**Background**
Survey firms, colleges and small drone integrators buy from our catalogue. They want a folding six-arm multirotor frame (a hexacopter) of the 1300 mm class. They add motors, electronics and batteries themselves. Most first wire it, fit it out and practise handling on the ground, so the first issue is a low-priced ground frame. Flying frames will follow from the same drawings, so the flight loads below apply to those sizes.

**Goals**
- Rotors stand on a 1300 mm circle. The buyer's pods fit 30 mm round arm ends, put the motor axis about 35 mm beyond them, and weigh up to 0.7 kg each.
- Greatest take-off mass is 33 kg. Each rotor gives up to 110 N.
- The bare frame weighs 2350 g.
- One person folds and opens the arms by hand, without tools. Open arms lock without shake.
- Folded and standing, the bare frame fits 750 x 750 x 700 mm.
- A battery pack of 210 x 135 x 100 mm and 6 kg rides below the body and changes without tools. A second 6 kg pack rides on top.
- A 10 kg payload hangs on two 12 mm round rails, 164 mm apart, with at least 330 mm free beneath.
- It lands at full mass at 2 g.

**Constraints**
- 200 frames a year, at a direct cost of at most 400 euros each.
- Each arm carries two 4.5 mm power leads and a signal lead, which stay connected when it folds.
- Control boards have M3 holes on 30.5 or 45 mm squares and need shelter from drips.
- Use is outdoors, in damp and dust.
- We are a small workshop with machining, sheet work, printing, forming and light moulding. Local firms supply castings, extrusions, springs, composites, coatings and fasteners.

## Design

**What 110 N does at the end of a long arm**

A rotor at a radius of 650 mm, on a fold axis at 182 mm, has a lever of 468 mm. Full thrust gives 110 x 0.468 = 51 N m at each hinge, and hover half of that. A 0.7 kg pod and the arm's own weight pull the other way with about 3.4 N m at rest. The hinge therefore needs a hard stop against thrust and only a light catch against weight.

A 2 g landing at 33 kg puts 33 x 10 x 2 / 4 = 165 N on each foot.

**Arms that hang between the legs**

With fixed arms the frame would span 1235 mm, far over the stowage limit. Arms that swing sideways are the usual answer, but neighbouring pivots are only 182 mm apart and each arm reaches 436 mm from its pivot. It would cross the next hinge and run on past it, so the arms would need stacked levels.

Folding downwards uses height that the legs need anyway. The pivots stand 540 mm above the ground, and the folded tube ends hang about 104 mm clear of it, 238 mm from the centre at most.

**Two plates and six blocks**

The body is two 2 mm plates, 43 mm apart and 294 mm across the flats, with a hinge block at each corner as the spacer. At full thrust a block pushes the top plate inwards and pulls the bottom one outwards with 51 / 0.045 = 1.1 kN. A moulded shell would need large tools for 200 frames a year, while flat plates need only a cutter path.

Cost also settles the material. All plates, panels, trays and tubes in this issue, except the skids, are phenolic laminate, which is cheap and serves for wiring, fitting and folding practice. It has about a sixth of the strength and stiffness of carbon laminate. **A frame built to this parts list must not fly.** Real pods fit it, so each arm tube must be marked GROUND USE ONLY, NO PROPELLERS. The words, which the model lacks so far, are to be printed in white two-part ink halfway along the tube, where no pod covers them. Flying frames are cut to the same sizes from T300 carbon sheet and T700 carbon tube.

The arm tube is 30 mm outside, as the pods require, with a 1 mm wall. At the sleeve's mouth it carries 110 x 426 / 639 = 73 MPa at full thrust.

**A stop for thrust, a wedge for shake**

Thrust presses the back of the arm socket against the tops of two knuckles, about 12 mm above the pivot. Stop and pivot each see 51 / 0.012 = 4.3 kN. The pivot is a 6 mm pin of 420 stainless, hardened and ground. With each half of the load at mid-bush and mid-cheek, it bends at 2150 x 5.55 / 21.2 = 560 MPa, which calls for hardened steel. It is pressed into one cheek, so the arm turns on two flanged bronze bushes.

A plain locking pin would be simpler, but 0.1 mm of play at 12 mm becomes 3.9 mm at the rotor. A sprung latch with a 7 degree wedge lies on the socket's tails instead and takes up most of the play. It laps them by 4.6 mm and slides back 6 mm. Its spring has a rate of 1.28 N/mm and is shortened by 7 to 13 mm, so it pushes with 9 to 17 N.

Left free, the wedge would creep forward whenever thrust strains the hinge, and then trap the arm. A screw through the block's rear wall stops it. Two millimetres of setting either way take up 0.25 mm of tolerance and wear. To fold an arm, the user takes its weight and pulls a finger hook above or below the body.

Blocks and latches are 7075, and the sockets 6061. All are milled and anodised.

**A battery that slides out**

A pack strapped straight under the body would have to be held up by hand, above the payload rails, while its straps are closed. Here it is strapped to a tray that slides in two grooved guides and meets two stop posts. Two ring-pull plungers lock it, with their 4 mm pins through the carrier below. The bay has 109 mm between tray and body, and 144 mm between the guides.

The carrier hangs on four side posts and the two stop posts. The payload rails sit in rubber grommets beneath it. The upper tray stands on eight posts, 43 mm above the top plate, and clears the 35 mm cover.

**Legs that lean out**

Vertical legs would set the skids 222 mm apart, with hardly any room beside a payload on the rails. Leaning out 21 degrees, the legs set them 612 mm apart.

On its top socket alone, a 20 mm leg would bend sideways at the socket's mouth with 165 x 184 / 270 = 112 MPa in a 2 g landing. A brace at the carrier moves the worst section for this bending down to itself, at 165 x 147 / 270 = 90 MPa. It also puts the carrier to work as a tie between left and right.

The skids are carbon tubes, 600 mm long, and stand on four rubber feet, which hold the leg joints 3.4 mm off the ground until the skids bend. A rubber pad on the skid beside each joint, 1 mm off the ground, then takes the blow.

**Making 200 a year**

Plates, panels and trays are cut to profile from sheet, so their inside corners carry cutter radii or reliefs. Tubes are sawn, and drilled where a bolt crosses them. Metal fittings are milled, with slit seats or split clamps where they grip a tube. The hexagonal posts inside and above the body, and the pivot pins, are turned.

The cover is vacuum-formed ABS with 3 degrees of draft. It and the moulded EPDM feet are the only pieces with forming tools, and both tools are small. The skid pads are cut from extruded EPDM tube. Screws, bushes, grommets and plungers are bought.

**Leads through a folding joint**

Each arm's leads run inside the tube, through a 10 mm gap between the socket's ears, and under the pivot and latch. They pass either side of the lower hook to a cable tie on the bottom plate. This keeps them off the wedge. Battery leads pass through two grommets, 123 mm from the centre and beyond the pack's ends.

**Order of assembly and service**

1. Fit leg sockets, inner posts and bay posts to the bottom plate.
2. Build each hinge with its arm on the bench, and screw it to the plate.
3. Slide the side panels down the blocks' grooves, which hold them while the top plate goes on.
4. Fit guides, hangers and braces to the carrier, hang it, and push in the rails.
5. Build each skid flat with its pads and both its legs, then push the legs into their sockets together.
6. Fit the lower tray, cover, upper posts and upper tray.

To reach the boards, the upper tray comes off first and then the cover, twelve screws in all.

**Check against the brief**

- Rotor circle of 1300 mm: met with the stated pods, whose axes then stand about 34 mm beyond the tubes.
- 110 N per rotor at 33 kg: missed in phenolic laminate. The top plate is estimated to give way at 35 to 70 N on an arm's tip. The carbon build is to be tested.
- 2350 g: missed. The estimate is 2720 g, of which the hinges take 730 g, and carbon for the other plates and tubes would add about 130 g. The changes still to be drawn add more. No cheap cut saves 370 g, so the buyer must say whether this weight will do.
- Folding by hand without tools: met as drawn, with at most 17 N of spring at the hook and 3.4 / 0.468 = 7 N to lift at the rotor. Locking without shake: missed, since the latch keeps 0.03 mm of play in its grooves and the pivot 0.03 mm in its bushes, together 0.06 x 468 / 12 = 2.3 mm at the rotor. A spring in each hinge must press the open arm down on its latch; whether a strong enough one fits there, and still lets a hand lift the arm, is to be checked. The latch's hold under a pod in a landing is to be tested.
- Stowage: met, at 638 x 606 x 615 mm of the 750 x 750 x 700 mm allowed.
- Lower pack: its size fits, 210 x 135 x 100 mm in a space of 226 x 144 x 109 mm, and the tray comes out without tools. On the way out two screw heads leave 6 mm above the pack, where bay posts 5 mm shorter would leave only 1 mm. Whether it passes with its straps on is to be tested. The arms must be up. A safe way out is missed: nothing stops the tray, so the user must hold it. The guides need a hand-released catch that halts it before it can drop; where that fits, and how a hand frees it under 6 kg, has to be worked out. The tray's 6 kg load is to be tested.
- Second pack on top: to be tested.
- Payload: the rails are 12 mm at 164 mm centres, with 374 mm free under their hangers. The 10 kg load is to be tested.
- Landing at 2 g: to be tested. Where the ground holds up only the feet, the skid bends at 165 x 213.5 / 166 = 212 MPa. Phenolic laminate bears roughly 100 MPa, so the skids are carbon in this issue too, which bears 600 MPa. Even so they would bend 165 x 213.5³ / (3 x 70000 x 1331) = 5.7 mm, more than the 3.4 mm beneath the leg joints. On flat ground the rubber pads therefore touch first, after 1 mm, and can squash by 2.4 mm before the joints strike. The phenolic legs reach 90 MPa, only a tenth below their rough limit, so they, the pads and the carbon are to be tested.
- Leads: there is room for them, since the two power leads take 9 mm of the 10 mm gap, and nearly 10 mm of height between the socket's tails and the bottom plate leaves space for the signal lead beneath them; their life at the fold is to be tested.
- Boards: both hole patterns are there. The cover shelters them but does not seal, so drips are to be tested.
- Damp and dust: to be tested. Blackened steel screws would rust first, so all screws, studs and lock nuts are stainless.
- Cost of 400 euros: not costed. Phenolic stock and the small tools serve it.
- 200 a year: to be tested in the first batch; no process here needs a larger volume.

The model that follows has neither the hinge springs nor the tray's catch nor the arms' marking yet. Next:

1. Work out the springs and the catch, and draw them and the marking; release waits for all three.
2. Cost the frame and ask the buyer.
3. Build one such frame and do its open tests; release waits for these too. Those of the carbon build come before any frame flies, and that of the yearly number comes with the first batch.

design.py (build123d, millimetres) builds the pieces and their assembly, and ends with product, the parts list, where each made piece names the folder of its shop programs. Its other words: bodies: what moves as one, the first standing still; joins: how the copies of a body hold; joints: a tree, each at 0 in the pose drawn; after: joints that move first; holds_by: the pair that keeps a setting, or hand, or load; stops: copies that meet at the end of a range; springs: their two ends; order: each copy with the way it comes from, and how far; show: about six seconds of the product at work; comes_out: pulls right out; carries: the load of its use; yearly: how many are made in a year; spec: the ratings, loads, sizes and flows of such a product; tools: tool points with their payload. Part 1 of 2:

FILE: design.py
"""Folding carbon hexacopter frame, 1300 mm class: two battery trays, no motor mounts, nothing driven."""
import math

from build123d import *


CARBON_SHEET = "T300 carbon-epoxy sheet, 0/45/-45/90, 3K twill faces, 45 GPa, 500 MPa"
CARBON_TUBE = "T700 carbon-epoxy tube, roll-wrapped 0/90/0, 3K twill face, 70 GPa, 600 MPa, outside sanded to +-0.1"
LAMINATE = "phenolic laminate"

# Screws and studs without a lock nut have medium threadlocker (a nylon patch at the ABS cover); those that squeeze a tube get 0.25 N m
# Screws, ISO 4762: thread -> head diameter, head height, key
CAP_HEADS = {2.5: (4.5, 2.5, 2), 3: (5.5, 3, 2.5)}
M3, M3_CLEAR, M25, M25_CLEAR = 3, 3.2, 2.5, 2.7
TAP_DEPTH = 7  # of every blind thread without a depth of its own
LEAD_IN = 0.4

# Tubes: outside diameter and length
TUBE_WALL = 1
ARM_D, ARM_L = 30, 420  # takes 30 mm motor pods
LEG_D, LEG_L = 20, 530
SKID_D, SKID_L = 16, 600
RAIL_D, RAIL_L = 12, 248  # takes 12 mm gimbal hooks
CLAMP_PLAY, SLIT = 0.12, 1.2  # the anodised seats take an arm or a leg that is 0.1 over
SKID_PLAY = 0.05  # this seat is slit from end to end, and springs open
POD_HOLE_IN = 12  # from the arm's tip

# Landing gear
LEG_TILT, LEG_X, LEG_Y = 21, 111, 58  # where a leg's axis meets the bottom plate
LEG_SEAT, TEE_SEAT, LEG_CORE_D = 4.5, 9, 17  # from the tube's ends to the plate and to the skid's axis
LEG_RUN = LEG_SEAT + LEG_L + TEE_SEAT
FOOT_D, FOOT_L, FOOT_END, FOOT_SQUEEZE = 26, 33, 3, 0.8
FOOT_RIM_D, FOOT_RIM_L, FOOT_NECK_D, FOOT_NECK_L, FOOT_EDGE_R = 24, 6, 21.5, 2, 1
PAD_D, PAD_L, PAD_Y = 24, 15, 32  # on the skid, inside each tee's lugs; it meets the ground before the tee does
MOUNT_D, MOUNT_L, MOUNT_FLANGE_L, MOUNT_EAR_D = 23, 31, 7, 9
MOUNT_LUG_W, MOUNT_LUG_D, MOUNT_LUG_OUT, MOUNT_LUG_AT, MOUNT_SLIT_L = 7, 7, 15.5, 25, 17
MOUNT_HOLE_D, MOUNT_HOLE_AT = 3, 20
MOUNT_GRIP, MOUNT_SPOT_D = 5, 6  # spot faces for the two steel screws
BRACE_T, BRACE_W, BRACE_L, BRACE_ROOT_R, BRACE_EAR_L, BRACE_SCREW_X = 8, 12, 40, 5, 9, 131
BRACE_EAR_SPAN, CAP_SCREW_Y, CAP_EAR_L, CAP_RING_D, CAP_RING_SHIFT, CAP_ROOT_R = 36, 15, 5, 23.6, 1.8, 1.6
BRACE_GAP = 0.4  # the halves meet before the leg is crushed
TEE_WALL, TEE_H, TEE_L, TEE_BOLT_Z = 1.6, 32, 30, 25
TEE_LUG_Y, TEE_LUG_Z, TEE_LUG_D = 14, 12, 6.4
TEE_LEG_PLAY = 0.25  # the skid is gripped before the leg can prop the slit open

# Body
ARMS = 6
PLATE_T, PLATE_GAP, PLATE_APOTHEM = 2, 43, 147
NOSE_W, NOSE_ROOT_R, NOSE_TIP_R = 34, 10, 1.5
PANEL_T, PANEL_L, PANEL_APOTHEM = 1, 128, 142
PANEL_GROOVE_X, PANEL_GROOVE, PANEL_FLARE = -27.4, (2, 1.4), (1.5, 0.6)  # in the hinge blocks; they hold the panels upright
TAB_W, TAB_X, TAB_PLAY, TAB_RELIEF_D = 8, 39, 0.25, 2
WINDOW, WINDOW_X, WINDOW_R = 15, -29.5, 1
LEAD_SLOT, LEAD_SLOT_Y = (17, 7, 1.5), 105
MAST_PITCH, MAST_Y = 18, 124  # for the foot of the buyer's aerial mast
HATCH, HATCH_FLAT, HATCH_R = 150, 70, 30  # service opening under the cover
OVAL, OVAL_Y = (34, 16), 123  # for the battery leads, beyond the pack's ends; the pack never passes under the front one
OVAL_WALL, OVAL_LIP = 1.5, (2, 1.2)  # a grommet keeps the leads off the carbon's edge
TIE_R, TIE_PITCH = 120, 12  # a cable tie holds each arm's leads down behind its hinge
LIGHTENING_D, LIGHTENING_R = 54, 72
BOARD_PITCHES = (30.5, 45)  # standard flight controller and power board patterns
POST_X, POST_PITCH = 114, 31
POST_AF, POST_WAIST_D, POST_END_L, POST_TAPER_L = 5.5, 4.8, 7, 2
STUD_L = 12  # a steel set screw joins two posts through the top plate, which get 0.6 N m

# Arm hinge: x outward and z up from the fold axis
PIVOT_R, PIVOT_UP = 182, 17.5
PIVOT_D, PIVOT_PLAY = 6, 0.03  # it bears 2 kN in hover and 4 kN at full thrust
PIVOT_PRESS, PIVOT_SEAT_L = 0.02, 5.5  # tight in the cheek under its head, so that only the bushes turn on it
PIVOT_HEAD, PIVOT_KEY, PIVOT_KEY_PILOT = (7.5, 1.2), (2.5, 2), (2.6, 2.5)
PIVOT_RECESS, PIVOT_PROUD = (7.2, 1), 0.1  # the screw seats on the pin, and doesn't draw the cheeks together
PIVOT_SCREW_L, PIVOT_TAP = 5, 6
PIVOT_RELIEF = (5.6, 1.1)  # run-out for the grinding wheel
DIHEDRAL, FOLD = 5, 90
BLOCK_W, CHEEK_T, BLOCK_BACK, BLOCK_TOP_X, BLOCK_FOOT_X = 33, 6, -54, -4.5, -14
STOP_OUT, SHOULDER_Z, KNUCKLE_R, SHOULDER_R, CORNER_R, BEVEL = 6, 16, 7, 1.5, 2.5, 0.5
STOP_LAND_Z, STOP_RELIEF = 10, 0.5  # the open arm bears only on the knuckles' tops, 12 from the pivot
BLOCK_WINDOWS = [(-25.5, -12.5, 11.5, 24), (-28, -22, -14.5, 1.5)]  # x0, x1, z0, z1
BLOCK_WINDOWS += [(-45.5, -33.5, 11.5, 24), (-45.5, -31, -14.5, 1.5)]  # inside the body
WALL_X, WALL_BOTTOM, WALL_TOP, WALL_R = -49, -2, 12, 5  # rear wall
TOP_SCREWS_X = (-8.5, -30, -49.5)
BOTTOM_SCREWS_X = (-18, -49.5)
SAFETY_HOLE = (-0.5, 12)  # takes the buyer's pin, to lock the open arm
BUSH_D, BUSH_L, BUSH_PRESS, BUSH_FLANGE = 8, 5, 0.03, (10, 1)  # its bore is sold E7, and closes to H7 when pressed in

# Arm socket: x along the arm
ARM_UP, SLEEVE_D, SLEEVE_END, ARM_SEAT = 3.3, 33.5, 44, 16
EAR_FOOT_R, EAR_SIDE_R = 3, 0.8  # the ears have rounded roots, on a floor that is solid up to the tube
EAR_GAP, EAR_SPAN, EAR_TOP, EAR_BACK, EAR_R, EAR_ROOT_R = 10, 18.9, 16.5, -5, 6, 3.5
TAIL_END, TAIL_TOP, TAIL_BOTTOM, TAIL_R = -15.5, 2.5, -7, 7
# Two motor leads of 4.5 and a signal lead pass under the pivot, the tails, the latch's head and the rear wall, either side of the lower hook
LEAD_WAY_Z, LEAD_WAY_H, LEAD_WAY_R = 1.8, 24, 4
ARM_BOLT_X = 23
LUG_W, LUG_L, LUG_OUT, LUG_SCREWS_X, LUG_SCREW_OUT = 10, 14, 23.5, (33.5, 40.5), 20.3
SLEEVE_SLIT, SLEEVE_SLIT_L = 2, 20  # it runs out in the cross bolt's hole, so that the sleeve also grips a tube that is 0.1 under
LUG_R = 3

# Latch: a sprung wedge with a finger hook through each plate
LATCH_Z, LATCH_TRAVEL, LATCH_PLAY, WEDGE = 6.5, 6, 0.2, 7
# A screw through the rear wall and the spring stops the latch, so that the wedge cannot run on while thrust strains the hinge.
# With the arm held up on its stop, it is turned in until its head meets the wall, and a quarter turn more; a nylon patch keeps it there.
LATCH_SETTING = 2  # either way, which takes up 0.25 of tolerance and wear at the tails
LATCH_SCREW_L, LATCH_SCREW_HOLE, LATCH_TAP = 30, 4, 9
GROOVE_Z = LATCH_Z  # the grooves lie level with the spring, and leave a wall over the pivot's bore
GROOVE_H, GROOVE_DEPTH, GROOVE_END, GROOVE_R = 4, 2, -42, 8  # greased; the wedge itself stays dry
WING_ROOF_GAP = 0.03  # the arm's weight holds the wings up under the grooves' roofs
HEAD_W, HEAD_TIP, HEAD_LIP_Z, HEAD_RAMP_X, HEAD_TOP, HEAD_BACK, WING_FRONT = 17, -11, 3, -16, 12, -37, -15
HOOK_W, HOOK_T, HOOK_X, HOOK_STRAIGHT, HOOK_R, HOOK_ANGLE, HOOK_ROOT_R = 7, 3, -23.5, 25, 12, 45, 2.5
HOOK_SLOT_W, HOOK_SLOT_R = 7.6, 1
SPRING_D, SPRING_WIRE, SPRING_COILS, SPRING_FREE, SPRING_L = 6, 0.7, 11, 28, 21
SPRING_BORE, SPRING_SEAT, SPRING_BOSS_W = 6.5, 2, 10

# Cover
COVER_W, COVER_FLAT, COVER_EAVE, COVER_H, COVER_CROWN = 181, 111, 21.5, 35, 90
COVER_T, COVER_DRAFT, COVER_R, COVER_RIM, COVER_EAR_X, COVER_EAR_R = 1.3, 3, 3, 3, 104, 4
COVER_SCREW, COVER_NOTCH_D, COVER_NOTCH_Z = (98.5, 46), 6, 2.5  # the notch lets an aerial lead out
PRESS_NUT_HOLE, PRESS_NUT_D, PRESS_NUT_H = 4.2, 5.6, 1.5  # an M3 broaching nut for laminate

# Upper tray
UPPER, UPPER_R = (236, 210), 22
UPPER_SLOT, UPPER_SLOT_PITCH, UPPER_SLOTS = (26, 4), (10.6, 39.5), (20, 5)

# Lower tray and its carrier; the bay takes a pack of 210 x 135 x 100
HANG_L, TRAY_UP, TRAY_PLAY, TRAY_SIDE_PLAY, TRAY_TRAVEL = 119, 8, 0.4, 0.15, 185
TRAY_W, TRAY_FRONT, TRAY_BACK, TRAY_R, TRAY_EAR_W, TRAY_EAR_L = 152, -109, 121, 5, 174, 14
TRAY_SLOT, TRAY_SLOT_PITCH, TRAY_SLOT_OUT, TRAY_ROWS, TRAY_COLUMNS = (20, 3), (8.5, 45), 69.5, 5, 7
GRIP_SLOT, GRIP_SLOT_Y = (19, 4), 113
CARRIER, CARRIER_WAIST, CARRIER_R = (186, 242), 174, 8
WING_X, WING_W, WING_TIP_R, WING_ROOT_R = 141, 25, 12, (12, 20)
CARRIER_SLOT, CARRIER_SLOT_PITCH = (76, 22), 100  # under the plain middle of the tray
BAR_T, BAR_FOOT_T, BAR_FOOT_H = 6, 11, 13
BAR_GROOVE, BAR_FLARE = 3.5, (2.5, 1)  # takes the tray's front edge
GUIDE_L, GUIDE_W, GUIDE_H, GUIDE_GROOVE = 156, 5.5, 12, 4
GUIDE_SOLE_L, GUIDE_RAMP = 198, (4, 1.5)  # the sole runs on under the tray, and holds the carrier up by the rail hangers
GUIDE_SCREWS_Y, GUIDE_TAP = (-92, -40, 40, 92), 5
GUIDE_POCKETS, GUIDE_POCKET = [(-66, 42), (0, 70), (66, 42)], (5, 4.3)  # y and length; height and depth
SIDE_POST_W, SIDE_POST_Y, SIDE_SCREW_PITCH = 13, 53, 7
SIDE_SLOT, SIDE_SLOT_PITCH, SIDE_SLOTS = (9.5, 7), 11, 8
STOP_POST_W, STOP_POST_X, STOP_SLOT, STOP_SLOT_PITCH, STOP_SLOTS = 13, 31, (28, 10), 29.5, 3
BAR_SLOTS_Z = 59
PLUNGER_X, PLUNGER_Y, PLUNGER_LIFT = 80, 114.5, 6
PLUNGER_THROUGH, PLUNGER_NOSE = 3.5, 0.8  # the pins stand out under the carrier
PLUNGER_THREAD, PLUNGER_HEX, PLUNGER_TOP = (6, 8), (10, 2.5), (6, 5)
PLUNGER_PIN_D, PLUNGER_KNOB, RING_D, RING_WIRE = 4, (4.6, 4), 17, 1.4
PLUNGER_HOLE = 6.2
PLUNGER_SLOT = (7, 4.8)  # across the tray's way, so that the pins drop in however it lies
RAIL_X, RAIL_DOWN, HANGER_Y = 82, 14, 103
HANGER_W, HANGER_T, HANGER_BORE, HANGER_SCREW_PITCH = 22, 6, 15, 14
GROMMET_LIP, GROMMET_SQUEEZE, GROMMET_TIGHT = (17.5, 1.5), 0.6, 0.3

# Worked out
SIN_LEG, COS_LEG = math.sin(math.radians(LEG_TILT)), math.cos(math.radians(LEG_TILT))
SIN_ARM, COS_ARM = math.sin(math.radians(DIHEDRAL)), math.cos(math.radians(DIHEDRAL))
BOTTOM_Z = FOOT_D / 2 + LEG_RUN * COS_LEG
FLOOR_Z = BOTTOM_Z + PLATE_T
TOP_Z = FLOOR_Z + PLATE_GAP
DECK_Z = TOP_Z + PLATE_T
UPPER_Z = DECK_Z + PLATE_GAP
CARRIER_Z = BOTTOM_Z - HANG_L - PLATE_T
TRAY_Z = CARRIER_Z + PLATE_T + TRAY_UP
BRACE_Z = CARRIER_Z - BRACE_T / 2
BRACE_X = LEG_X + (BOTTOM_Z - BRACE_Z) * SIN_LEG / COS_LEG
BLOCK_TOP = PLATE_GAP - PIVOT_UP
CHANNEL_W = BLOCK_W - 2 * CHEEK_T
CHEEK_Y = (BLOCK_W - CHEEK_T) / 2
SPRING_X = WALL_X - SPRING_SEAT
BAR_OUT = BAR_FOOT_T - BAR_GROOVE - BAR_T / 2  # from a groove's floor to its post's screws
GUIDE_X = TRAY_W / 2 + TRAY_SIDE_PLAY - GUIDE_GROOVE + GUIDE_W / 2
SIDE_POST_X = GUIDE_X + (GUIDE_W + BAR_T) / 2
STOP_POST_Y = TRAY_FRONT - BAR_OUT
ANGLES = [360 / ARMS * k for k in range(ARMS)]
SIDES = (1, -1)
CORNERS = [(sx, sy) for sx in SIDES for sy in SIDES]
ON_BASE = (Align.CENTER, Align.CENTER, Align.MIN)
HANGING = (Align.CENTER, Align.CENTER, Align.MAX)


def turned(x, y, angle):
    c, s = math.cos(math.radians(angle)), math.sin(math.radians(angle))
    return (x * c - y * s, x * s + y * c)


def block_screws(xs):
    return [turned(PIVOT_R + x, s * CHEEK_Y, a) for a in ANGLES for x in xs for s in SIDES]


POST_SPOTS = [(sx * POST_X, sy * LEG_Y + s * POST_PITCH / 2) for sx, sy in CORNERS for s in SIDES]
COVER_SPOTS = [(sx * COVER_SCREW[0], sy * COVER_SCREW[1]) for sx, sy in CORNERS]
BAR_SPOTS = [(sx * SIDE_POST_X, sy * SIDE_POST_Y + s * SIDE_SCREW_PITCH / 2) for sx, sy in CORNERS for s in SIDES]
BAR_SPOTS += [(s * STOP_POST_X, STOP_POST_Y) for s in SIDES]
GUIDE_SPOTS = [(s * GUIDE_X, y) for s in SIDES for y in GUIDE_SCREWS_Y]
BRACE_SPOTS = [(sx * BRACE_SCREW_X, sy * LEG_Y) for sx, sy in CORNERS]
HANGER_SPOTS = [(sx * RAIL_X + s * HANGER_SCREW_PITCH / 2, sy * HANGER_Y) for sx, sy in CORNERS for s in SIDES]
PLUNGER_SPOTS = [(s * PLUNGER_X, PLUNGER_Y) for s in SIDES]
TRAY_SLOT_ROWS = [((TRAY_FRONT + TRAY_BACK) / 2 + (row - TRAY_ROWS // 2) * TRAY_SLOT_PITCH[1], TRAY_COLUMNS + (row in (0, TRAY_ROWS - 1)))
                  for row in range(TRAY_ROWS)]
BOARD_SPOTS = [(sx * pitch / 2, sy * pitch / 2) for pitch in BOARD_PITCHES for sx, sy in CORNERS]
MAST_SPOTS = [(sx * MAST_PITCH / 2, MAST_Y + sy * MAST_PITCH / 2) for sx, sy in [*CORNERS, (0, 0)]]
TIE_SPOTS = [turned(TIE_R, s * TIE_PITCH / 2, a) for a in ANGLES for s in SIDES]
TAB_SPOTS = [turned(s * TAB_X, PANEL_APOTHEM, a) for a in ANGLES for s in SIDES]
LIGHTENING_SPOTS = [turned(LIGHTENING_R, 0, a) for a in ANGLES]
TAB_SLOT = (TAB_W - 2 * TAB_PLAY, PANEL_T + TAB_PLAY)


def rounded(corners):
    """An outline through (x, y, radius) corners."""
    with BuildSketch() as outline:
        with BuildLine():
            Polyline([c[:2] for c in corners], close=True)
        make_face()
        for radius in sorted({c[2] for c in corners} - {0}):
            spots = [Vector(c[:2]) for c in corners if c[2] == radius]
            fillet([v for v in outline.vertices() if any((Vector(v) - s).length < 1e-4 for s in spots)], radius)
    return outline.sketch


def mirrored(half):
    """The corners of an outline that is symmetric about the y axis, from those of its right half."""
    return half + [(-x, y, r) for x, y, r in reversed(half)]


def octagon(width, flat, radius=0):
    a, b = width / 2, flat / 2
    return rounded(mirrored([(b, -a, radius), (a, -b, radius), (a, b, radius), (b, a, radius)]))


def lead_in(d):
    """Chamfers the mouth of a bore at the current places."""
    Cone(d / 2, d / 2 + LEAD_IN, LEAD_IN, align=HANGING, mode=Mode.SUBTRACT)


def collar_outline(d, lug_w, lug_out):
    """A collar with its clamp lug toward -y, seen from the mouth."""
    with BuildSketch() as outline:
        Circle(d / 2)
        Rectangle(lug_w, lug_out, align=(Align.CENTER, Align.MAX))
        fillet([v for v in outline.vertices() if abs(abs(v.X) - lug_w / 2) < 1e-4 and v.Y > -d / 2], CORNER_R)
    return outline.sketch


# Laminate sheets


def body_outline(nose_x):
    """A body plate with its slots for the panels' tabs and the latches' hooks."""
    root = (PLATE_APOTHEM - NOSE_W / 4) / math.cos(math.pi / ARMS)
    nose = [(root, -1, NOSE_ROOT_R), (PIVOT_R + nose_x, -1, NOSE_TIP_R), (PIVOT_R + nose_x, 1, NOSE_TIP_R), (root, 1, NOSE_ROOT_R)]
    slot_front, slot_back = HOOK_X + (HOOK_T + HOOK_SLOT_R) / 2 + LATCH_SETTING, HOOK_X - (HOOK_T + HOOK_SLOT_R) / 2 - LATCH_TRAVEL
    with BuildSketch() as outline:
        add(rounded([(*turned(x, s * NOSE_W / 2, a), r) for a in ANGLES for x, s, r in nose]))
        with PolarLocations(PANEL_APOTHEM, ARMS, 180 / ARMS):
            with Locations((0, TAB_X), (0, -TAB_X)):
                SlotCenterToCenter(*TAB_SLOT, 90, mode=Mode.SUBTRACT)
        with PolarLocations(PIVOT_R + (slot_front + slot_back) / 2, ARMS):
            RectangleRounded(slot_front - slot_back, HOOK_SLOT_W, HOOK_SLOT_R, mode=Mode.SUBTRACT)
    return outline.sketch


def tab_mouths(face):
    return face.edges().filter_by(lambda e: any(math.dist(spot, (e.center().X, e.center().Y)) < TAB_W * 0.6 for spot in TAB_SPOTS))


def make_top_plate():
    with BuildPart() as plate:
        with BuildSketch():
            add(body_outline(BLOCK_TOP_X))
            add(octagon(HATCH, HATCH_FLAT, HATCH_R), mode=Mode.SUBTRACT)
            with Locations((0, LEAD_SLOT_Y), (0, -LEAD_SLOT_Y)):
                RectangleRounded(*LEAD_SLOT, mode=Mode.SUBTRACT)
        extrude(amount=PLATE_T)
        chamfer(tab_mouths(plate.faces().sort_by(Axis.Z)[0]), LEAD_IN)
        with Locations(block_screws(TOP_SCREWS_X) + POST_SPOTS + MAST_SPOTS + [(s * POST_X, 0) for s in SIDES]):
            Hole(M3_CLEAR / 2)
        with Locations(COVER_SPOTS):
            Hole(PRESS_NUT_HOLE / 2)
    return plate.part


def make_bottom_plate():
    with BuildPart() as plate:
        with BuildSketch():
            add(body_outline(BLOCK_FOOT_X))
            with Locations((0, OVAL_Y), (0, -OVAL_Y)):
                SlotOverall(*OVAL, mode=Mode.SUBTRACT)
            with Locations(LIGHTENING_SPOTS):
                Circle(LIGHTENING_D / 2, mode=Mode.SUBTRACT)
        extrude(amount=PLATE_T)
        chamfer(tab_mouths(plate.faces().sort_by(Axis.Z)[-1]), LEAD_IN)
        with Locations(block_screws(BOTTOM_SCREWS_X) + POST_SPOTS + BAR_SPOTS + BOARD_SPOTS + TIE_SPOTS):
            Hole(M3_CLEAR / 2)
    return plate.part


def make_side_panel(window=False):
    with BuildPart() as panel:
        with BuildSketch() as outline:
            Rectangle(PANEL_L, PLATE_GAP)
            with GridLocations(2 * TAB_X, 0, 2, 1):
                Rectangle(TAB_W, PLATE_GAP + 2 * PLATE_T)
            chamfer([v for v in outline.vertices() if abs(v.Y) > (PLATE_GAP + PLATE_T) / 2 or abs(v.X) > TAB_X + TAB_W], LEAD_IN)
            with GridLocations(2 * TAB_X, 0, 2, 1):
                with GridLocations(TAB_W + TAB_RELIEF_D, PLATE_GAP, 2, 2):
                    Circle(TAB_RELIEF_D / 2, mode=Mode.SUBTRACT)  # lets the panel seat beside its tabs
            if window:
                with Locations((WINDOW_X, 0)):
                    RectangleRounded(WINDOW, WINDOW, WINDOW_R, mode=Mode.SUBTRACT)
        extrude(amount=PANEL_T)
    return panel.part


def make_window_panel():
    return make_side_panel(window=True)


def make_upper_tray():
    with BuildPart() as tray:
        with BuildSketch():
            RectangleRounded(*UPPER, UPPER_R)
            with GridLocations(*UPPER_SLOT_PITCH, *UPPER_SLOTS):
                SlotOverall(*UPPER_SLOT, 90, mode=Mode.SUBTRACT)
        extrude(amount=PLATE_T)
        with Locations(POST_SPOTS):
            Hole(M3_CLEAR / 2)
    return tray.part


def make_lower_tray():
    ear_y, flare = TRAY_BACK - TRAY_EAR_L, (TRAY_EAR_W - TRAY_W) / 2
    slots = [(s * (TRAY_SLOT_OUT - k * TRAY_SLOT_PITCH[0]), y) for y, count in TRAY_SLOT_ROWS for s in SIDES for k in range(count)]
    with BuildPart() as tray:
        with BuildSketch():
            add(rounded(mirrored([(TRAY_W / 2, TRAY_FRONT, TRAY_R), (TRAY_W / 2, ear_y - flare, TRAY_R),
                                  (TRAY_EAR_W / 2, ear_y, TRAY_R), (TRAY_EAR_W / 2, TRAY_BACK, TRAY_R)])))
            with Locations(slots):
                SlotOverall(*TRAY_SLOT, 90, mode=Mode.SUBTRACT)
            with Locations((0, GRIP_SLOT_Y)):
                SlotOverall(*GRIP_SLOT, mode=Mode.SUBTRACT)
        extrude(amount=PLATE_T)
        with Locations(PLUNGER_SPOTS):
            Hole(PLUNGER_HOLE / 2)
    return tray.part


def make_carrier():
    inner, outer = LEG_Y - WING_W / 2, LEG_Y + WING_W / 2
    quarter = [(CARRIER_WAIST / 2, inner, WING_ROOT_R[0]), (WING_X, inner, WING_TIP_R), (WING_X, outer, WING_TIP_R),
               (CARRIER[0] / 2, outer, WING_ROOT_R[1]), (CARRIER[0] / 2, CARRIER[1] / 2, CARRIER_R)]
    with BuildPart() as carrier:
        with BuildSketch():
            add(rounded(mirrored([(x, -y, r) for x, y, r in reversed(quarter)] + quarter)))
            with GridLocations(0, CARRIER_SLOT_PITCH, 1, 2):
                SlotOverall(*CARRIER_SLOT, 90, mode=Mode.SUBTRACT)
            with Locations(PLUNGER_SPOTS):
                SlotOverall(*PLUNGER_SLOT, mode=Mode.SUBTRACT)
        extrude(amount=PLATE_T)
        with Locations(BAR_SPOTS + BRACE_SPOTS):
            Hole(M3_CLEAR / 2)
        with Locations(HANGER_SPOTS + GUIDE_SPOTS):
            Hole(M25_CLEAR / 2)
    return carrier.part


# Laminate tubes

ARM_HOLES = (ARM_BOLT_X - ARM_SEAT, ARM_L - POD_HOLE_IN)
LEG_HOLES = (TEE_BOLT_Z - TEE_SEAT,)


def tube(d, length, holes=()):
    with BuildPart() as piece:
        with BuildSketch():
            Circle(d / 2)
            Circle(d / 2 - TUBE_WALL, mode=Mode.SUBTRACT)
        extrude(amount=length)
        for z in holes:
            with Locations(Plane.YZ.shift_origin((0, 0, z))):
                Hole(M3_CLEAR / 2)
    return piece.part


def make_arm_tube():
    return tube(ARM_D, ARM_L, ARM_HOLES)


def make_leg_tube():
    return tube(LEG_D, LEG_L, LEG_HOLES)


def make_skid_tube():
    return tube(SKID_D, SKID_L)


def make_rail():
    return tube(RAIL_D, RAIL_L)


# Arm hinge


def cheek_outline():
    """The knuckle's front face stops the open arm and its underside the folded one."""
    under = (BLOCK_FOOT_X * SIN_ARM - STOP_OUT) / COS_ARM
    front = (STOP_OUT - SHOULDER_Z * SIN_ARM) / COS_ARM
    with BuildSketch() as outline:
        add(rounded([(BLOCK_BACK, -PIVOT_UP, 0), (BLOCK_FOOT_X, -PIVOT_UP, 0), (BLOCK_FOOT_X, under, CORNER_R),
                     (*turned(STOP_OUT - STOP_RELIEF, -STOP_OUT, DIHEDRAL), KNUCKLE_R), (*turned(STOP_OUT, STOP_LAND_Z, DIHEDRAL), 0),
                     (front, SHOULDER_Z, SHOULDER_R), (BLOCK_TOP_X, SHOULDER_Z, CORNER_R), (BLOCK_TOP_X, BLOCK_TOP, 0), (BLOCK_BACK, BLOCK_TOP, 0)]))
        for x0, x1, z0, z1 in BLOCK_WINDOWS:
            with Locations(((x0 + x1) / 2, (z0 + z1) / 2)):
                RectangleRounded(x1 - x0, z1 - z0, CORNER_R, mode=Mode.SUBTRACT)
    return outline.sketch


def panel_groove():
    """It flares at the top, where the panel comes in."""
    back, front, (run, rise) = PANEL_GROOVE_X - PANEL_GROOVE[0] / 2, PANEL_GROOVE_X + PANEL_GROOVE[0] / 2, PANEL_FLARE
    return rounded([(back, -PIVOT_UP - run, 0), (front, -PIVOT_UP - run, 0), (front, BLOCK_TOP - run, 0), (front + 2 * rise, BLOCK_TOP + run, 0),
                    (back, BLOCK_TOP + run, 0)])


def make_hinge_block():
    reach = 2 * STOP_OUT + GROOVE_R
    with BuildPart() as block:
        extrude(Plane.XZ * cheek_outline(), BLOCK_W / 2, both=True)
        faces = block.faces().sort_by(Axis.Y)
        chamfer(faces[0].edges() + faces[-1].edges(), BEVEL)
        for s in SIDES:
            extrude(Plane.XZ.offset(s * BLOCK_W / 2) * panel_groove(), PANEL_GROOVE[1], dir=(0, s, 0), mode=Mode.SUBTRACT)
        with BuildSketch(Plane.XY.offset(-PIVOT_UP)):
            add(rounded([(WALL_X, -CHANNEL_W / 2, WALL_R), (reach, -CHANNEL_W / 2, 0), (reach, CHANNEL_W / 2, 0), (WALL_X, CHANNEL_W / 2, WALL_R)]))
        extrude(amount=PLATE_GAP, mode=Mode.SUBTRACT)
        with Locations((BLOCK_BACK, 0, WALL_TOP), (BLOCK_BACK, 0, WALL_BOTTOM - PLATE_GAP)):
            Box(-BLOCK_BACK, CHANNEL_W, PLATE_GAP, align=(Align.MIN, Align.CENTER, Align.MIN), mode=Mode.SUBTRACT)
        with BuildSketch(Plane.XY.offset(GROOVE_Z)):
            with Locations((GROOVE_END - GROOVE_R, 0)):
                RectangleRounded(reach - GROOVE_END + GROOVE_R, CHANNEL_W + 2 * GROOVE_DEPTH, GROOVE_R, align=(Align.MIN, Align.CENTER))
        extrude(amount=GROOVE_H / 2, both=True, mode=Mode.SUBTRACT)
        with Locations(Plane.YZ.shift_origin((0, 0, LATCH_Z)).offset(SPRING_X)):
            Cylinder(SPRING_BORE / 2, SPRING_SEAT, align=ON_BASE, mode=Mode.SUBTRACT)
            Hole(LATCH_SCREW_HOLE / 2)
        with Locations(Plane.XZ.offset(BLOCK_W / 2)):
            CounterBoreHole(PIVOT_D / 2, PIVOT_RECESS[0] / 2, PIVOT_RECESS[1])
            with Locations(SAFETY_HOLE):
                Hole(M3_CLEAR / 2)
        with Locations(Plane.ZX.offset(BLOCK_W / 2)):
            lead_in(PIVOT_D)
        with Locations([(x, s * CHEEK_Y, BLOCK_TOP) for x in TOP_SCREWS_X for s in SIDES]):
            Cylinder(M3 / 2, TAP_DEPTH, align=HANGING, mode=Mode.SUBTRACT)
        with Locations([(x, s * CHEEK_Y, -PIVOT_UP) for x in BOTTOM_SCREWS_X for s in SIDES]):
            Cylinder(M3 / 2, TAP_DEPTH, align=ON_BASE, mode=Mode.SUBTRACT)
    return block.part


def ear_outline():
    """The latch lies on the tail's top."""
    toe, tail = TAIL_BOTTOM - EAR_FOOT_R - 0.1, TAIL_TOP + (TAIL_END - EAR_BACK) * math.tan(math.radians(WEDGE - DIHEDRAL))
    return rounded([(STOP_OUT, TAIL_BOTTOM, EAR_FOOT_R), (STOP_OUT, toe, 0), (ARM_SEAT, toe, 0), (ARM_SEAT, EAR_TOP, 0), (EAR_BACK, EAR_TOP, EAR_R),
                    (EAR_BACK, TAIL_TOP, EAR_ROOT_R), (TAIL_END, tail, 0), (TAIL_END, TAIL_BOTTOM, TAIL_R)])


def ears():
    inner, outer, toe = EAR_GAP / 2, EAR_SPAN / 2, EAR_SPAN / 2 + EAR_SIDE_R + 0.1
    plan = [(TAIL_END - 1, inner, 0), (ARM_SEAT, inner, 0), (ARM_SEAT, toe, 0), (STOP_OUT, toe, 0), (STOP_OUT, outer, EAR_SIDE_R), (TAIL_END - 1, outer, 0)]
    with BuildPart() as pair:
        extrude(rounded(plan), SLEEVE_D, both=True)
        extrude(Plane.XZ * ear_outline(), EAR_SPAN, both=True, mode=Mode.INTERSECT)
        split(bisect_by=Plane.YZ.offset(STOP_OUT), keep=Keep.BOTTOM)
        mirror(about=Plane.XZ)
    return pair.part


def make_arm_socket():
    along = Plane.YZ.shift_origin((0, 0, ARM_UP))
    with BuildPart() as socket:
        with BuildSketch(along.offset(STOP_OUT)):
            Circle(SLEEVE_D / 2)
        extrude(amount=SLEEVE_END - STOP_OUT)
        extrude(along.offset(SLEEVE_END - LUG_L) * collar_outline(SLEEVE_D, LUG_W, LUG_OUT), LUG_L, dir=(1, 0, 0))
        fillet(socket.edges().filter_by(Axis.Y).group_by(Axis.Z)[0], LUG_R)
        add(ears())
        with Locations(along.offset(SLEEVE_END)):
            Hole((ARM_D + CLAMP_PLAY) / 2, SLEEVE_END - ARM_SEAT)
            lead_in(ARM_D + CLAMP_PLAY)
        with BuildSketch(Plane.YZ.shift_origin((0, 0, LEAD_WAY_Z)).offset(STOP_OUT)):
            RectangleRounded(EAR_GAP, LEAD_WAY_H, LEAD_WAY_R)
        extrude(amount=ARM_SEAT - STOP_OUT, mode=Mode.SUBTRACT)
        with Locations(Plane.XZ):
            Hole(BUSH_D / 2)
            with Locations(turned(*SAFETY_HOLE, -DIHEDRAL)):
                Hole(M3_CLEAR / 2)
            with Locations([(x, ARM_UP - LUG_SCREW_OUT) for x in LUG_SCREWS_X]):
                Cylinder(M25 / 2, LUG_W, mode=Mode.SUBTRACT)
                Cylinder(M25_CLEAR / 2, LUG_W, align=HANGING, mode=Mode.SUBTRACT)
        with Locations(Plane.XZ.offset(EAR_SPAN / 2), Plane.ZX.offset(EAR_SPAN / 2)):
            lead_in(BUSH_D)
        with Locations((ARM_BOLT_X, 0, ARM_UP)):
            Hole(M3_CLEAR / 2)
        with Locations((SLEEVE_END, 0, ARM_UP)):
            Box(SLEEVE_SLIT_L, SLEEVE_SLIT, LUG_OUT, align=(Align.MAX, Align.CENTER, Align.MAX), mode=Mode.SUBTRACT)
    return socket.part


WEDGE_BACK = TAIL_END - LATCH_SETTING - 1
BOSS_BACK = WALL_X + LATCH_TRAVEL


def wedge_z(x):
    """The top of the open arm's tails."""
    root_x, root_z = turned(EAR_BACK, TAIL_TOP, DIHEDRAL)
    return root_z + (x - root_x) * math.tan(math.radians(WEDGE))


def head_outline(back):
    """The underside is a wedge on the tails, which the arm's weight cannot drive back; the ramp lets a lifted arm snap in."""
    return rounded([(back, wedge_z(WEDGE_BACK), 0), (WEDGE_BACK, wedge_z(WEDGE_BACK), 0), (HEAD_TIP, wedge_z(HEAD_TIP), 0),
                    (HEAD_TIP, HEAD_LIP_Z, 0), (HEAD_RAMP_X, HEAD_TOP, SHOULDER_R), (back, HEAD_TOP, 0)])


def hooks_outline():
    """Both finger hooks with the head between them."""
    with BuildSketch() as outline:
        add(head_outline(BOSS_BACK))
        with Locations((HOOK_X, LATCH_Z)):
            Rectangle(HOOK_T, 2 * HOOK_STRAIGHT)
        fillet([v for v in outline.vertices() if abs(abs(v.X - HOOK_X) - HOOK_T / 2) < 1e-4 and abs(v.Y - LATCH_Z) < HOOK_STRAIGHT / 2], HOOK_ROOT_R)
        for s in SIDES:
            add(hook_tip(s))
    return outline.sketch


def hook_tip(side):
    with BuildLine() as bend:
        CenterArc((HOOK_X - HOOK_R, LATCH_Z + side * HOOK_STRAIGHT), HOOK_R, 0, side * HOOK_ANGLE)
    with BuildSketch() as tip:
        SlotArc(bend.edge(), HOOK_T)
    return tip.sketch


def make_latch():
    with BuildPart() as latch:
        extrude(Plane.XZ * hooks_outline(), HOOK_W / 2, both=True)
        extrude(Plane.XZ * head_outline(BOSS_BACK), SPRING_BOSS_W / 2, both=True)
        extrude(Plane.XZ * head_outline(HEAD_BACK), HEAD_W / 2, both=True)
        with Locations(((HEAD_BACK + WING_FRONT) / 2, 0, GROOVE_Z + GROOVE_H / 2 - WING_ROOF_GAP)):
            Box(WING_FRONT - HEAD_BACK, CHANNEL_W + 2 * (GROOVE_DEPTH - LATCH_PLAY), GROOVE_H - LATCH_PLAY, align=HANGING)
        with Locations(Plane.YZ.shift_origin((0, 0, LATCH_Z)).offset(SPRING_X + SPRING_L)):
            Cylinder(SPRING_BORE / 2, SPRING_L, align=HANGING, mode=Mode.SUBTRACT)
            Cylinder(M3 / 2, LATCH_TAP, align=ON_BASE, mode=Mode.SUBTRACT)
    return latch.part


PIVOT_L = BLOCK_W - PIVOT_RECESS[1] + PIVOT_PROUD


def make_pivot_pin():
    """A key in its head holds it while its screw is turned."""
    with BuildPart() as pin:
        Cylinder(PIVOT_HEAD[0] / 2, PIVOT_HEAD[1], align=HANGING)
        Cylinder((PIVOT_D + PIVOT_PRESS) / 2, PIVOT_SEAT_L, align=ON_BASE)
        Cylinder((PIVOT_D - PIVOT_PLAY) / 2, PIVOT_L, align=ON_BASE)
        ends = pin.edges().filter_by(GeomType.CIRCLE).sort_by(Axis.Z)
        chamfer([ends[0], ends[-1]], LEAD_IN)
        with BuildSketch():
            Circle(PIVOT_HEAD[0] / 2)
            Circle(PIVOT_RELIEF[0] / 2, mode=Mode.SUBTRACT)
        extrude(amount=PIVOT_RELIEF[1], mode=Mode.SUBTRACT)
        with Locations((0, 0, PIVOT_L)):
            Hole(M3 / 2, PIVOT_TAP)
        with BuildSketch(Plane.XY.offset(-PIVOT_HEAD[1])):
            RegularPolygon(PIVOT_KEY[0] / 2, 6, major_radius=False)
        extrude(amount=PIVOT_KEY[1], mode=Mode.SUBTRACT)
        with Locations((0, 0, -PIVOT_HEAD[1])):
            Cylinder(PIVOT_KEY_PILOT[0] / 2, PIVOT_KEY_PILOT[1], align=ON_BASE, mode=Mode.SUBTRACT)
    return pin.part


def make_latch_spring():
    with BuildPart() as spring:
        Cylinder(SPRING_D / 2, SPRING_L, align=ON_BASE)
        Hole(SPRING_D / 2 - SPRING_WIRE)
    return spring.part


# Cover and posts


def cover_body(inset):
    """An octagonal wall under a square hipped roof; inset gives the room inside."""
    slope = (COVER_H - COVER_EAVE) / ((COVER_W - COVER_CROWN) / 2)
    lean = COVER_H * math.tan(math.radians(COVER_DRAFT))
    corner = 2 * math.tan(math.pi / 8)
    with BuildPart() as body:
        loft([Plane.XY.offset(z) * octagon(COVER_W - 2 * d, COVER_FLAT - corner * d) for z, d in ((0, inset), (COVER_H, inset + lean))], ruled=True)
        with BuildSketch():
            Rectangle(COVER_CROWN + 2 * (COVER_H - inset) / slope, COVER_CROWN + 2 * (COVER_H - inset) / slope)
        with BuildSketch(Plane.XY.offset(COVER_H - inset)):
            Rectangle(COVER_CROWN, COVER_CROWN)
        loft(ruled=True, mode=Mode.INTERSECT)
        fillet(body.edges().filter_by(lambda e: e.center().Z > 1), COVER_R - inset)
    return body.part


def cover_flange():
    rim, flat = COVER_W / 2 + COVER_RIM, COVER_FLAT / 2 + COVER_RIM * math.tan(math.pi / 8)
    half = [(flat, rim, COVER_EAR_R), (rim, flat, COVER_EAR_R), (COVER_EAR_X, flat, COVER_EAR_R)]
    return rounded(mirrored([(x, -y, r) for x, y, r in half] + half[::-1]))


def make_cover():
    with BuildPart() as cover:
        extrude(cover_flange(), COVER_T, dir=(0, 0, 1))
        add(cover_body(0))
        add(cover_body(COVER_T), mode=Mode.SUBTRACT)
        with Locations(COVER_SPOTS):
            Hole(M3_CLEAR / 2)
        with Locations((0, COVER_W / 2, COVER_NOTCH_Z)):
            Cylinder(COVER_NOTCH_D / 2, 4 * COVER_RIM, rotation=(90, 0, 0), mode=Mode.SUBTRACT)
    return cover.part


def post_profile():
    """Radius and height, from the foot up."""
    corner, waist = POST_AF / math.sqrt(3) + 0.1, POST_WAIST_D / 2
    return [(corner, 0), (corner, POST_END_L), (waist, POST_END_L + POST_TAPER_L), (waist, PLATE_GAP - POST_END_L - POST_TAPER_L),
            (corner, PLATE_GAP - POST_END_L), (corner, PLATE_GAP)]


def make_post():
    """Tapped at both ends. Eight stand inside the body, over the leg sockets; eight more on them carry the upper tray."""
    with BuildPart() as post:
        with BuildSketch(Plane.XZ):
            Polygon((0, 0), *post_profile(), (0, PLATE_GAP), align=None)
        revolve(axis=Axis.Z)
        with BuildSketch():
            RegularPolygon(POST_AF / 2, 6, major_radius=False)
        extrude(amount=PLATE_GAP, mode=Mode.INTERSECT)
        with Locations(Plane.XY.offset(PLATE_GAP), Plane.YX):
            Hole(M3 / 2, TAP_DEPTH)
    return post.part


# Battery bay


def groove_outline(width):
    """Seen into the groove: across the bar, and up from its foot."""
    low, high, (run, rise) = TRAY_UP, TRAY_UP + PLATE_T + TRAY_PLAY, BAR_FLARE
    return rounded(mirrored([(width / 2 - run, low, 0), (width / 2 + run, low - 2 * rise, 0), (width / 2 + run, high + 2 * rise, 0), (width / 2 - run, high, 0)]))


def tray_bar(width, slot, pitch, count, screws_y):
    """A pierced bar between the bottom plate and the carrier."""
    with BuildPart() as bar:
        Box(BAR_T, width, HANG_L, align=ON_BASE)
        with BuildSketch(Plane.YZ.shift_origin((0, 0, BAR_SLOTS_Z))):
            with GridLocations(0, pitch, 1, count):
                SlotOverall(*slot, 90)
        extrude(amount=BAR_T / 2, both=True, mode=Mode.SUBTRACT)
        with Locations([(0, y, z) for y in screws_y for z in (0, HANG_L)]):
            Cylinder(M3 / 2, 2 * TAP_DEPTH, mode=Mode.SUBTRACT)
    return bar.part


def make_side_post():
    return tray_bar(SIDE_POST_W, SIDE_SLOT, SIDE_SLOT_PITCH, SIDE_SLOTS, [s * SIDE_SCREW_PITCH / 2 for s in SIDES])


def make_stop_post():
    """Its foot has a groove, toward -x, for the lower tray."""
    toe = BAR_T / 2 - BAR_FOOT_T
    with BuildPart() as post:
        add(tray_bar(STOP_POST_W, STOP_SLOT, STOP_SLOT_PITCH, STOP_SLOTS, [0]))
        with Locations((toe, 0, 0)):
            Box(BAR_FOOT_T - BAR_T, STOP_POST_W, BAR_FOOT_H, align=(Align.MIN, Align.CENTER, Align.MIN))
        extrude(Plane.YZ.offset(toe) * groove_outline(STOP_POST_W), BAR_GROOVE, dir=(1, 0, 0), mode=Mode.SUBTRACT)
        chamfer([e for e in post.edges().filter_by(Axis.Y).group_by(Axis.X)[0] if 0 < e.center().Z < BAR_FOOT_H], LEAD_IN)
    return post.part


def guide_outline():
    end, (run, drop) = GUIDE_SOLE_L / 2, GUIDE_RAMP
    return rounded(mirrored([(end, 0, 0), (end, TRAY_UP - drop, 0), (end - run, TRAY_UP, 0), (GUIDE_L / 2, TRAY_UP, CORNER_R), (GUIDE_L / 2, GUIDE_H, 0)]))


def guide_groove():
    """Its roof flares at both ends, to catch the tray."""
    high, (run, rise) = TRAY_UP + PLATE_T + TRAY_PLAY, BAR_FLARE
    return rounded(mirrored([(GUIDE_L / 2 + 2 * run, TRAY_UP, 0), (GUIDE_L / 2 + 2 * run, high + 3 * rise, 0), (GUIDE_L / 2 - run, high, 0)]))


def make_tray_guide():
    """Its groove, toward -x, takes the lower tray's edge; its back lies against two side posts."""
    inside = Plane.YZ.offset(-GUIDE_W / 2)
    with BuildPart() as guide:
        extrude(inside * guide_outline(), GUIDE_W, dir=(1, 0, 0))
        extrude(inside * guide_groove(), GUIDE_GROOVE, dir=(1, 0, 0), mode=Mode.SUBTRACT)
        with BuildSketch(inside):
            for y, length in GUIDE_POCKETS:
                with Locations((y, TRAY_UP / 2)):
                    SlotOverall(length, GUIDE_POCKET[0])
        extrude(amount=GUIDE_POCKET[1], mode=Mode.SUBTRACT)
        with Locations([(0, y, 0) for y in GUIDE_SCREWS_Y]):
            Cylinder(M25 / 2, GUIDE_TAP, align=ON_BASE, mode=Mode.SUBTRACT)
    return guide.part


def make_rail_hanger():
    with BuildPart() as hanger:
        with BuildSketch():
            Circle(HANGER_W / 2)
            Rectangle(HANGER_W, RAIL_DOWN, align=(Align.CENTER, Align.MIN))
        extrude(amount=HANGER_T / 2, both=True)
        Hole(HANGER_BORE / 2)
        with Locations(Plane.XY.offset(HANGER_T / 2), Plane.YX.offset(HANGER_T / 2)):
            lead_in(HANGER_BORE)
        with Locations(Plane.ZX.offset(RAIL_DOWN)):
            with GridLocations(0, HANGER_SCREW_PITCH, 1, 2):
                Hole(M25 / 2, TAP_DEPTH)
    return hanger.part


# Landing gear; the leg socket and the tee have z up the leg and x outward

MOUNT_FACE = Plane((0, 0, 0), x_dir=(COS_LEG, 0, -SIN_LEG), z_dir=(SIN_LEG, 0, COS_LEG))


def mount_flange():
    with BuildSketch() as outline:
        with Locations(((POST_X - LEG_X) * COS_LEG - MOUNT_GRIP * SIN_LEG, 0)):
            SlotCenterToCenter(POST_PITCH, MOUNT_EAR_D, 90)
        Circle(MOUNT_D / 2)
        fillet([v for v in outline.vertices() if abs(math.hypot(v.X, v.Y) - MOUNT_D / 2) < 1e-4 and abs(v.Y) > 1], 2 * CORNER_R)
    return outline.sketch


def mount_side():
    """What stays of the sleeve and its clamp lug, seen along the screw."""
    near, far = -MOUNT_LUG_AT + MOUNT_LUG_D / 2, -MOUNT_LUG_AT - MOUNT_LUG_D / 2
    spine, tip = MOUNT_D / 2 + 0.2, MOUNT_LUG_OUT + MOUNT_LUG_D / 2
    return rounded([(-MOUNT_D, -MOUNT_L, 0), (spine + 2, -MOUNT_L, 0), (tip, far, 3), (tip, near, 3), (spine, near, CORNER_R),
                    (spine, MOUNT_L, 0), (-MOUNT_D, MOUNT_L, 0)])


def mount_collar():
    return Rot(0, 0, 90) * collar_outline(MOUNT_D, MOUNT_LUG_W, MOUNT_LUG_OUT + MOUNT_LUG_D / 2)

def make_leg_socket():
    """Its slanted face lies under the bottom plate; two screws go up through it into the posts."""
    with BuildPart() as socket:
        extrude(Plane.XY.offset(-MOUNT_L) * mount_collar(), 2 * MOUNT_L, dir=(0, 0, 1))
        extrude(Plane.XY.offset(-MOUNT_FLANGE_L) * mount_flange(), 2 * MOUNT_FLANGE_L, dir=(0, 0, 1))
        extrude(Plane.XZ * mount_side(), POST_PITCH, both=True, mode=Mode.INTERSECT)
        split(bisect_by=MOUNT_FACE, keep=Keep.BOTTOM)
        with Locations(Plane.YX.offset(MOUNT_L)):
            CounterBoreHole(LEG_CORE_D / 2, (LEG_D + CLAMP_PLAY) / 2, MOUNT_L - LEG_SEAT)
            lead_in(LEG_D + CLAMP_PLAY)
        with Locations(MOUNT_FACE):
            with Locations([(POST_X - LEG_X, s * POST_PITCH / 2) for s in SIDES]):
                Hole(M3_CLEAR / 2)
                with Locations((0, 0, -MOUNT_GRIP)):
                    Cylinder(MOUNT_SPOT_D / 2, MOUNT_FLANGE_L, align=HANGING, mode=Mode.SUBTRACT)
        with Locations(Plane.XZ):
            with Locations((MOUNT_LUG_OUT, -MOUNT_LUG_AT)):
                Hole(M3_CLEAR / 2)
            with Locations((0, -MOUNT_HOLE_AT)):
                Hole(MOUNT_HOLE_D / 2)
        with Locations((0, 0, -MOUNT_L)):
            Box(MOUNT_D, SLIT, MOUNT_SLIT_L, align=(Align.MIN, Align.CENTER, Align.MIN), mode=Mode.SUBTRACT)
    return socket.part


def brace_outline():
    """x points inward from the leg, along the bar."""
    face, back = BRACE_GAP / 2, BRACE_GAP / 2 + BRACE_EAR_L
    half = [(face, BRACE_EAR_SPAN / 2, 0), (back, BRACE_EAR_SPAN / 2, SHOULDER_R), (back, BRACE_W / 2, BRACE_ROOT_R), (BRACE_L, BRACE_W / 2, SHOULDER_R)]
    return rounded([(x, -y, r) for x, y, r in half] + half[::-1])


def cap_outline():
    back = BRACE_GAP / 2 + CAP_EAR_L
    with BuildSketch() as outline:
        SlotCenterToCenter(2 * CAP_RING_SHIFT, CAP_RING_D)
        Rectangle(2 * back, BRACE_EAR_SPAN)
        split(bisect_by=Plane.YZ.offset(BRACE_GAP / 2))
        fillet([v for v in outline.vertices() if abs(v.X - back) < 1e-4], CAP_ROOT_R)
    return outline.sketch


def clamp_half(outline, tilt, hole_d):
    with BuildPart() as half:
        extrude(outline, BRACE_T / 2, both=True)
        Cylinder(LEG_D / 2, 2 * LEG_D, rotation=(0, tilt, 0), mode=Mode.SUBTRACT)
        with Locations(Plane.YZ):
            with GridLocations(2 * CAP_SCREW_Y, 0, 2, 1):
                Hole(hole_d / 2)
    return half.part


def make_brace():
    with BuildPart() as brace:
        add(clamp_half(brace_outline(), LEG_TILT, M25))
        with Locations((BRACE_X - BRACE_SCREW_X, 0)):
            Hole(M3 / 2)
    return brace.part


def make_brace_cap():
    return clamp_half(cap_outline(), -LEG_TILT, M25_CLEAR)


TEE_LEG_R, TEE_SKID_R = LEG_D / 2 + TEE_WALL, SKID_D / 2 + TEE_WALL
TEE_PROFILE = [(0, 0), (TEE_SKID_R - 0.1, 0), (TEE_LEG_R, TEE_SEAT - 1), (TEE_LEG_R, TEE_H), (0, TEE_H)]


def tee_lugs():
    with BuildSketch() as outline:
        with Locations((0, TEE_LUG_Z)):
            SlotCenterToCenter(2 * TEE_LUG_Y, TEE_LUG_D)
            Rectangle(TEE_L, TEE_LUG_D, align=(Align.CENTER, Align.MAX))
    return outline.sketch


def make_skid_tee():
    """Slit from the top down to the skid, which the two screws in its crotches squeeze; a cross bolt holds and nips the leg."""
    with BuildPart() as tee:
        with BuildSketch(Plane.YZ):
            Polygon(*TEE_PROFILE, align=None)
        revolve(axis=Axis.Z)
        Cylinder(TEE_SKID_R, TEE_L, rotation=(90, 0, 0))
        extrude(Plane.YZ * tee_lugs(), LUG_W / 2, both=True)
        with Locations((0, 0, TEE_H)):
            CounterBoreHole(SKID_D / 2 - TEE_WALL, (LEG_D + TEE_LEG_PLAY) / 2, TEE_H - TEE_SEAT, TEE_H)
            lead_in(LEG_D + TEE_LEG_PLAY)
        with Locations(Plane.XZ.offset(TEE_L / 2)):
            Hole((SKID_D + SKID_PLAY) / 2)
            lead_in(SKID_D + SKID_PLAY)
        with Locations(Plane.YZ):
            with Locations((0, TEE_BOLT_Z)):
                Hole(M3_CLEAR / 2)
            with Locations([(s * TEE_LUG_Y, TEE_LUG_Z) for s in SIDES]):
                Cylinder(M25 / 2, LUG_W, mode=Mode.SUBTRACT)
                Cylinder(M25_CLEAR / 2, LUG_W / 2, align=ON_BASE, mode=Mode.SUBTRACT)
        Box(SLIT, 2 * TEE_L, TEE_H, align=ON_BASE, mode=Mode.SUBTRACT)
    return tee.part


def make_foot():
    """A bulb between two rims; z = 0 is the skid's end."""
    top, neck = FOOT_END - FOOT_RIM_L, FOOT_END - FOOT_RIM_L - FOOT_NECK_L
    mouth = FOOT_END - FOOT_L
    low_rim, low_neck = mouth + FOOT_RIM_L, mouth + FOOT_RIM_L + FOOT_NECK_L
    bore, rim, waist = (SKID_D - FOOT_SQUEEZE) / 2, FOOT_RIM_D / 2, FOOT_NECK_D / 2
    with BuildPart() as foot:
        with BuildSketch(Plane.XZ) as profile:
            with BuildLine():
                Polyline((waist, low_neck), (waist, low_rim), (rim, low_rim), (rim, mouth), (bore + FOOT_EDGE_R, mouth),
                         (bore, mouth + 2 * FOOT_EDGE_R), (bore, 0), (0, 0), (0, FOOT_END), (rim, FOOT_END), (rim, top), (waist, top), (waist, neck))
                ThreePointArc((waist, neck), (FOOT_D / 2, (neck + low_neck) / 2), (waist, low_neck))
            make_face()
            fillet([v for v in profile.vertices() if abs(v.X - rim) < 1e-4], FOOT_EDGE_R)
        revolve(axis=Axis.Z)
    return foot.part


def make_skid_pad():
    """Cut from extruded tube, and stretched over the skid."""
    with BuildPart() as pad:
        Cylinder(PAD_D / 2, PAD_L)
        Hole((SKID_D - FOOT_SQUEEZE) / 2)
    return pad.part


# Bought parts


def cap_screw(d, length):
    head_d, head_h, key = CAP_HEADS[d]
    with BuildPart() as screw:
        Cylinder(head_d / 2, head_h, align=ON_BASE)
        chamfer(screw.edges().sort_by(Axis.Z)[-1], d / 12)
        Cylinder(d / 2, length, align=HANGING)
        with BuildSketch(Plane.XY.offset(head_h)):
            RegularPolygon(key / 2, 6, major_radius=False)
        extrude(amount=-0.55 * head_h, mode=Mode.SUBTRACT)
    return screw.part


def make_pivot_screw():
    """ISO 7380-2 M3: a button head on a flange."""
    with BuildPart() as screw:
        with BuildSketch(Plane.XZ):
            with BuildLine():
                Polyline((1.2, 1.65), (0, 1.65), (0, -PIVOT_SCREW_L), (M3 / 2, -PIVOT_SCREW_L), (M3 / 2, 0), (3.45, 0), (3.45, 0.7), (2.6, 0.7))
                RadiusArc((2.6, 0.7), (1.2, 1.65), -3)
            make_face()
        revolve(axis=Axis.Z)
        with BuildSketch(Plane.XY.offset(1.65)):
            RegularPolygon(1, 6, major_radius=False)
        extrude(amount=-1, mode=Mode.SUBTRACT)
    return screw.part


def make_post_stud():
    """ISO 4026 M3."""
    with BuildPart() as stud:
        Cylinder(M3 / 2, STUD_L, align=HANGING)
        with BuildSketch():
            RegularPolygon(0.75, 6, major_radius=False)
        extrude(amount=-2, mode=Mode.SUBTRACT)
    return stud.part


def hex_nut(d, flats, height, collar=0):
    with BuildPart() as nut:
        with BuildSketch():
            RegularPolygon(flats / 2, 6, major_radius=False)
        extrude(amount=height)
        if collar:
            with Locations((0, 0, height)):
                Cone(flats / 2 - 0.15, flats / 2 - 0.55, collar, align=ON_BASE)
        Hole(d / 2)
    return nut.part


def make_press_nut():
    with BuildPart() as nut:
        Cylinder(PRESS_NUT_D / 2, PRESS_NUT_H, align=ON_BASE)
        Cylinder(PRESS_NUT_HOLE / 2, PRESS_NUT_H, align=HANGING)  # its knurl, 4.7 across, cuts into the hole
        Hole(M3 / 2)
    return nut.part


def make_bush():
    """The flange is the thrust washer between ear and cheek, and keeps the bush captive."""
    with BuildPart() as bush:
        Cylinder(BUSH_FLANGE[0] / 2, BUSH_FLANGE[1], align=ON_BASE)
        Cylinder((BUSH_D + BUSH_PRESS) / 2, BUSH_L - BUSH_FLANGE[1], align=HANGING)
        Hole(PIVOT_D / 2)
    return bush.part


def make_grommet():
    with BuildPart() as grommet:
        Cylinder(GROMMET_LIP[0] / 2, HANGER_T + 2 * GROMMET_LIP[1])
        Cylinder(GROMMET_LIP[0] / 2, HANGER_T, mode=Mode.SUBTRACT)
        Cylinder((HANGER_BORE + GROMMET_TIGHT) / 2, HANGER_T)
        Hole((RAIL_D - GROMMET_SQUEEZE) / 2)
    return grommet.part


def make_lead_grommet():
    with BuildPart() as grommet:
        for over, height, mode in ((OVAL_LIP[0], PLATE_T + 2 * OVAL_LIP[1], Mode.ADD), (OVAL_LIP[0], PLATE_T, Mode.SUBTRACT),
                                   (0, PLATE_T, Mode.ADD), (-OVAL_WALL, PLATE_T + 2 * OVAL_LIP[1], Mode.SUBTRACT)):
            with BuildSketch():
                SlotOverall(OVAL[0] + 2 * over, OVAL[1] + 2 * over)
            extrude(amount=height / 2, both=True, mode=mode)
    return grommet.part


def make_plunger_body():
    with BuildPart() as body:
        for flats, height in ((PLUNGER_HEX[0], PLUNGER_HEX[1]), (PLUNGER_TOP[0], PLUNGER_HEX[1] + PLUNGER_TOP[1])):
            with BuildSketch():
                RegularPolygon(flats / 2, 6, major_radius=False)
            extrude(amount=height)
        Cylinder(PLUNGER_THREAD[0] / 2, PLUNGER_THREAD[1], align=HANGING)
        Hole(PLUNGER_PIN_D / 2 + 0.03)
        with Locations((0, 0, -PLUNGER_THREAD[1] + 1)):
            Cylinder(PLUNGER_KNOB[0] / 2 + 0.03, PLUNGER_LIFT + 1, align=ON_BASE, mode=Mode.SUBTRACT)
    return body.part


def make_ring_pin():
    top, drop = PLUNGER_HEX[1] + PLUNGER_TOP[1], 2 * PLATE_T + TRAY_UP + PLUNGER_THROUGH
    with BuildPart() as pin:
        with Locations((0, 0, top)):
            Cylinder(PLUNGER_PIN_D / 2, top + drop, align=HANGING)
            Cylinder(PLUNGER_KNOB[0] / 2, PLUNGER_KNOB[1], align=ON_BASE)
        chamfer(pin.edges().filter_by(GeomType.CIRCLE).sort_by(Axis.Z)[0], PLUNGER_NOSE)
        with Locations((0, 0, -PLUNGER_THREAD[1] + 1)):
            Cylinder(PLUNGER_KNOB[0] / 2, 1, align=ON_BASE)
        with Locations((0, 0, top + (PLUNGER_KNOB[1] + RING_D) / 2)):
            Torus(RING_D / 2, RING_WIRE / 2, rotation=(90, 0, 0))
    return pin.part


# Places

FLIP, TO_X, FROM_X, TO_Y, FROM_Y = Rot(180, 0, 0), Rot(0, 90, 0), Rot(0, -90, 0), Rot(-90, 0, 0), Rot(90, 0, 0)
HINGES = [Rot(0, 0, a) * Pos(PIVOT_R, 0, FLOOR_Z + PIVOT_UP) for a in ANGLES]
SOCKETS = [hinge * Rot(0, -DIHEDRAL, 0) for hinge in HINGES]
PANELS = [Rot(0, 0, a) * Pos(0, PANEL_T / 2 - PANEL_APOTHEM, FLOOR_Z + PLATE_GAP / 2) * FROM_Y for a in ANGLES]
OUTWARD = {1: Rot(0, 0, 0), -1: Rot(0, 0, 180)}
LEGS = [Pos(sx * LEG_X, sy * LEG_Y, BOTTOM_Z) * OUTWARD[sx] * Rot(0, -LEG_TILT, 0) for sx, sy in CORNERS]
BRACES = [Pos(sx * BRACE_X, sy * LEG_Y, BRACE_Z) * OUTWARD[sx] for sx, sy in CORNERS]
TEES = [leg * Pos(0, 0, -LEG_RUN) for leg in LEGS]
SKID_X = LEG_X + LEG_RUN * SIN_LEG
HANGERS = [Pos(sx * RAIL_X, sy * HANGER_Y, CARRIER_Z - RAIL_DOWN) * FROM_Y for sx, sy in CORNERS]
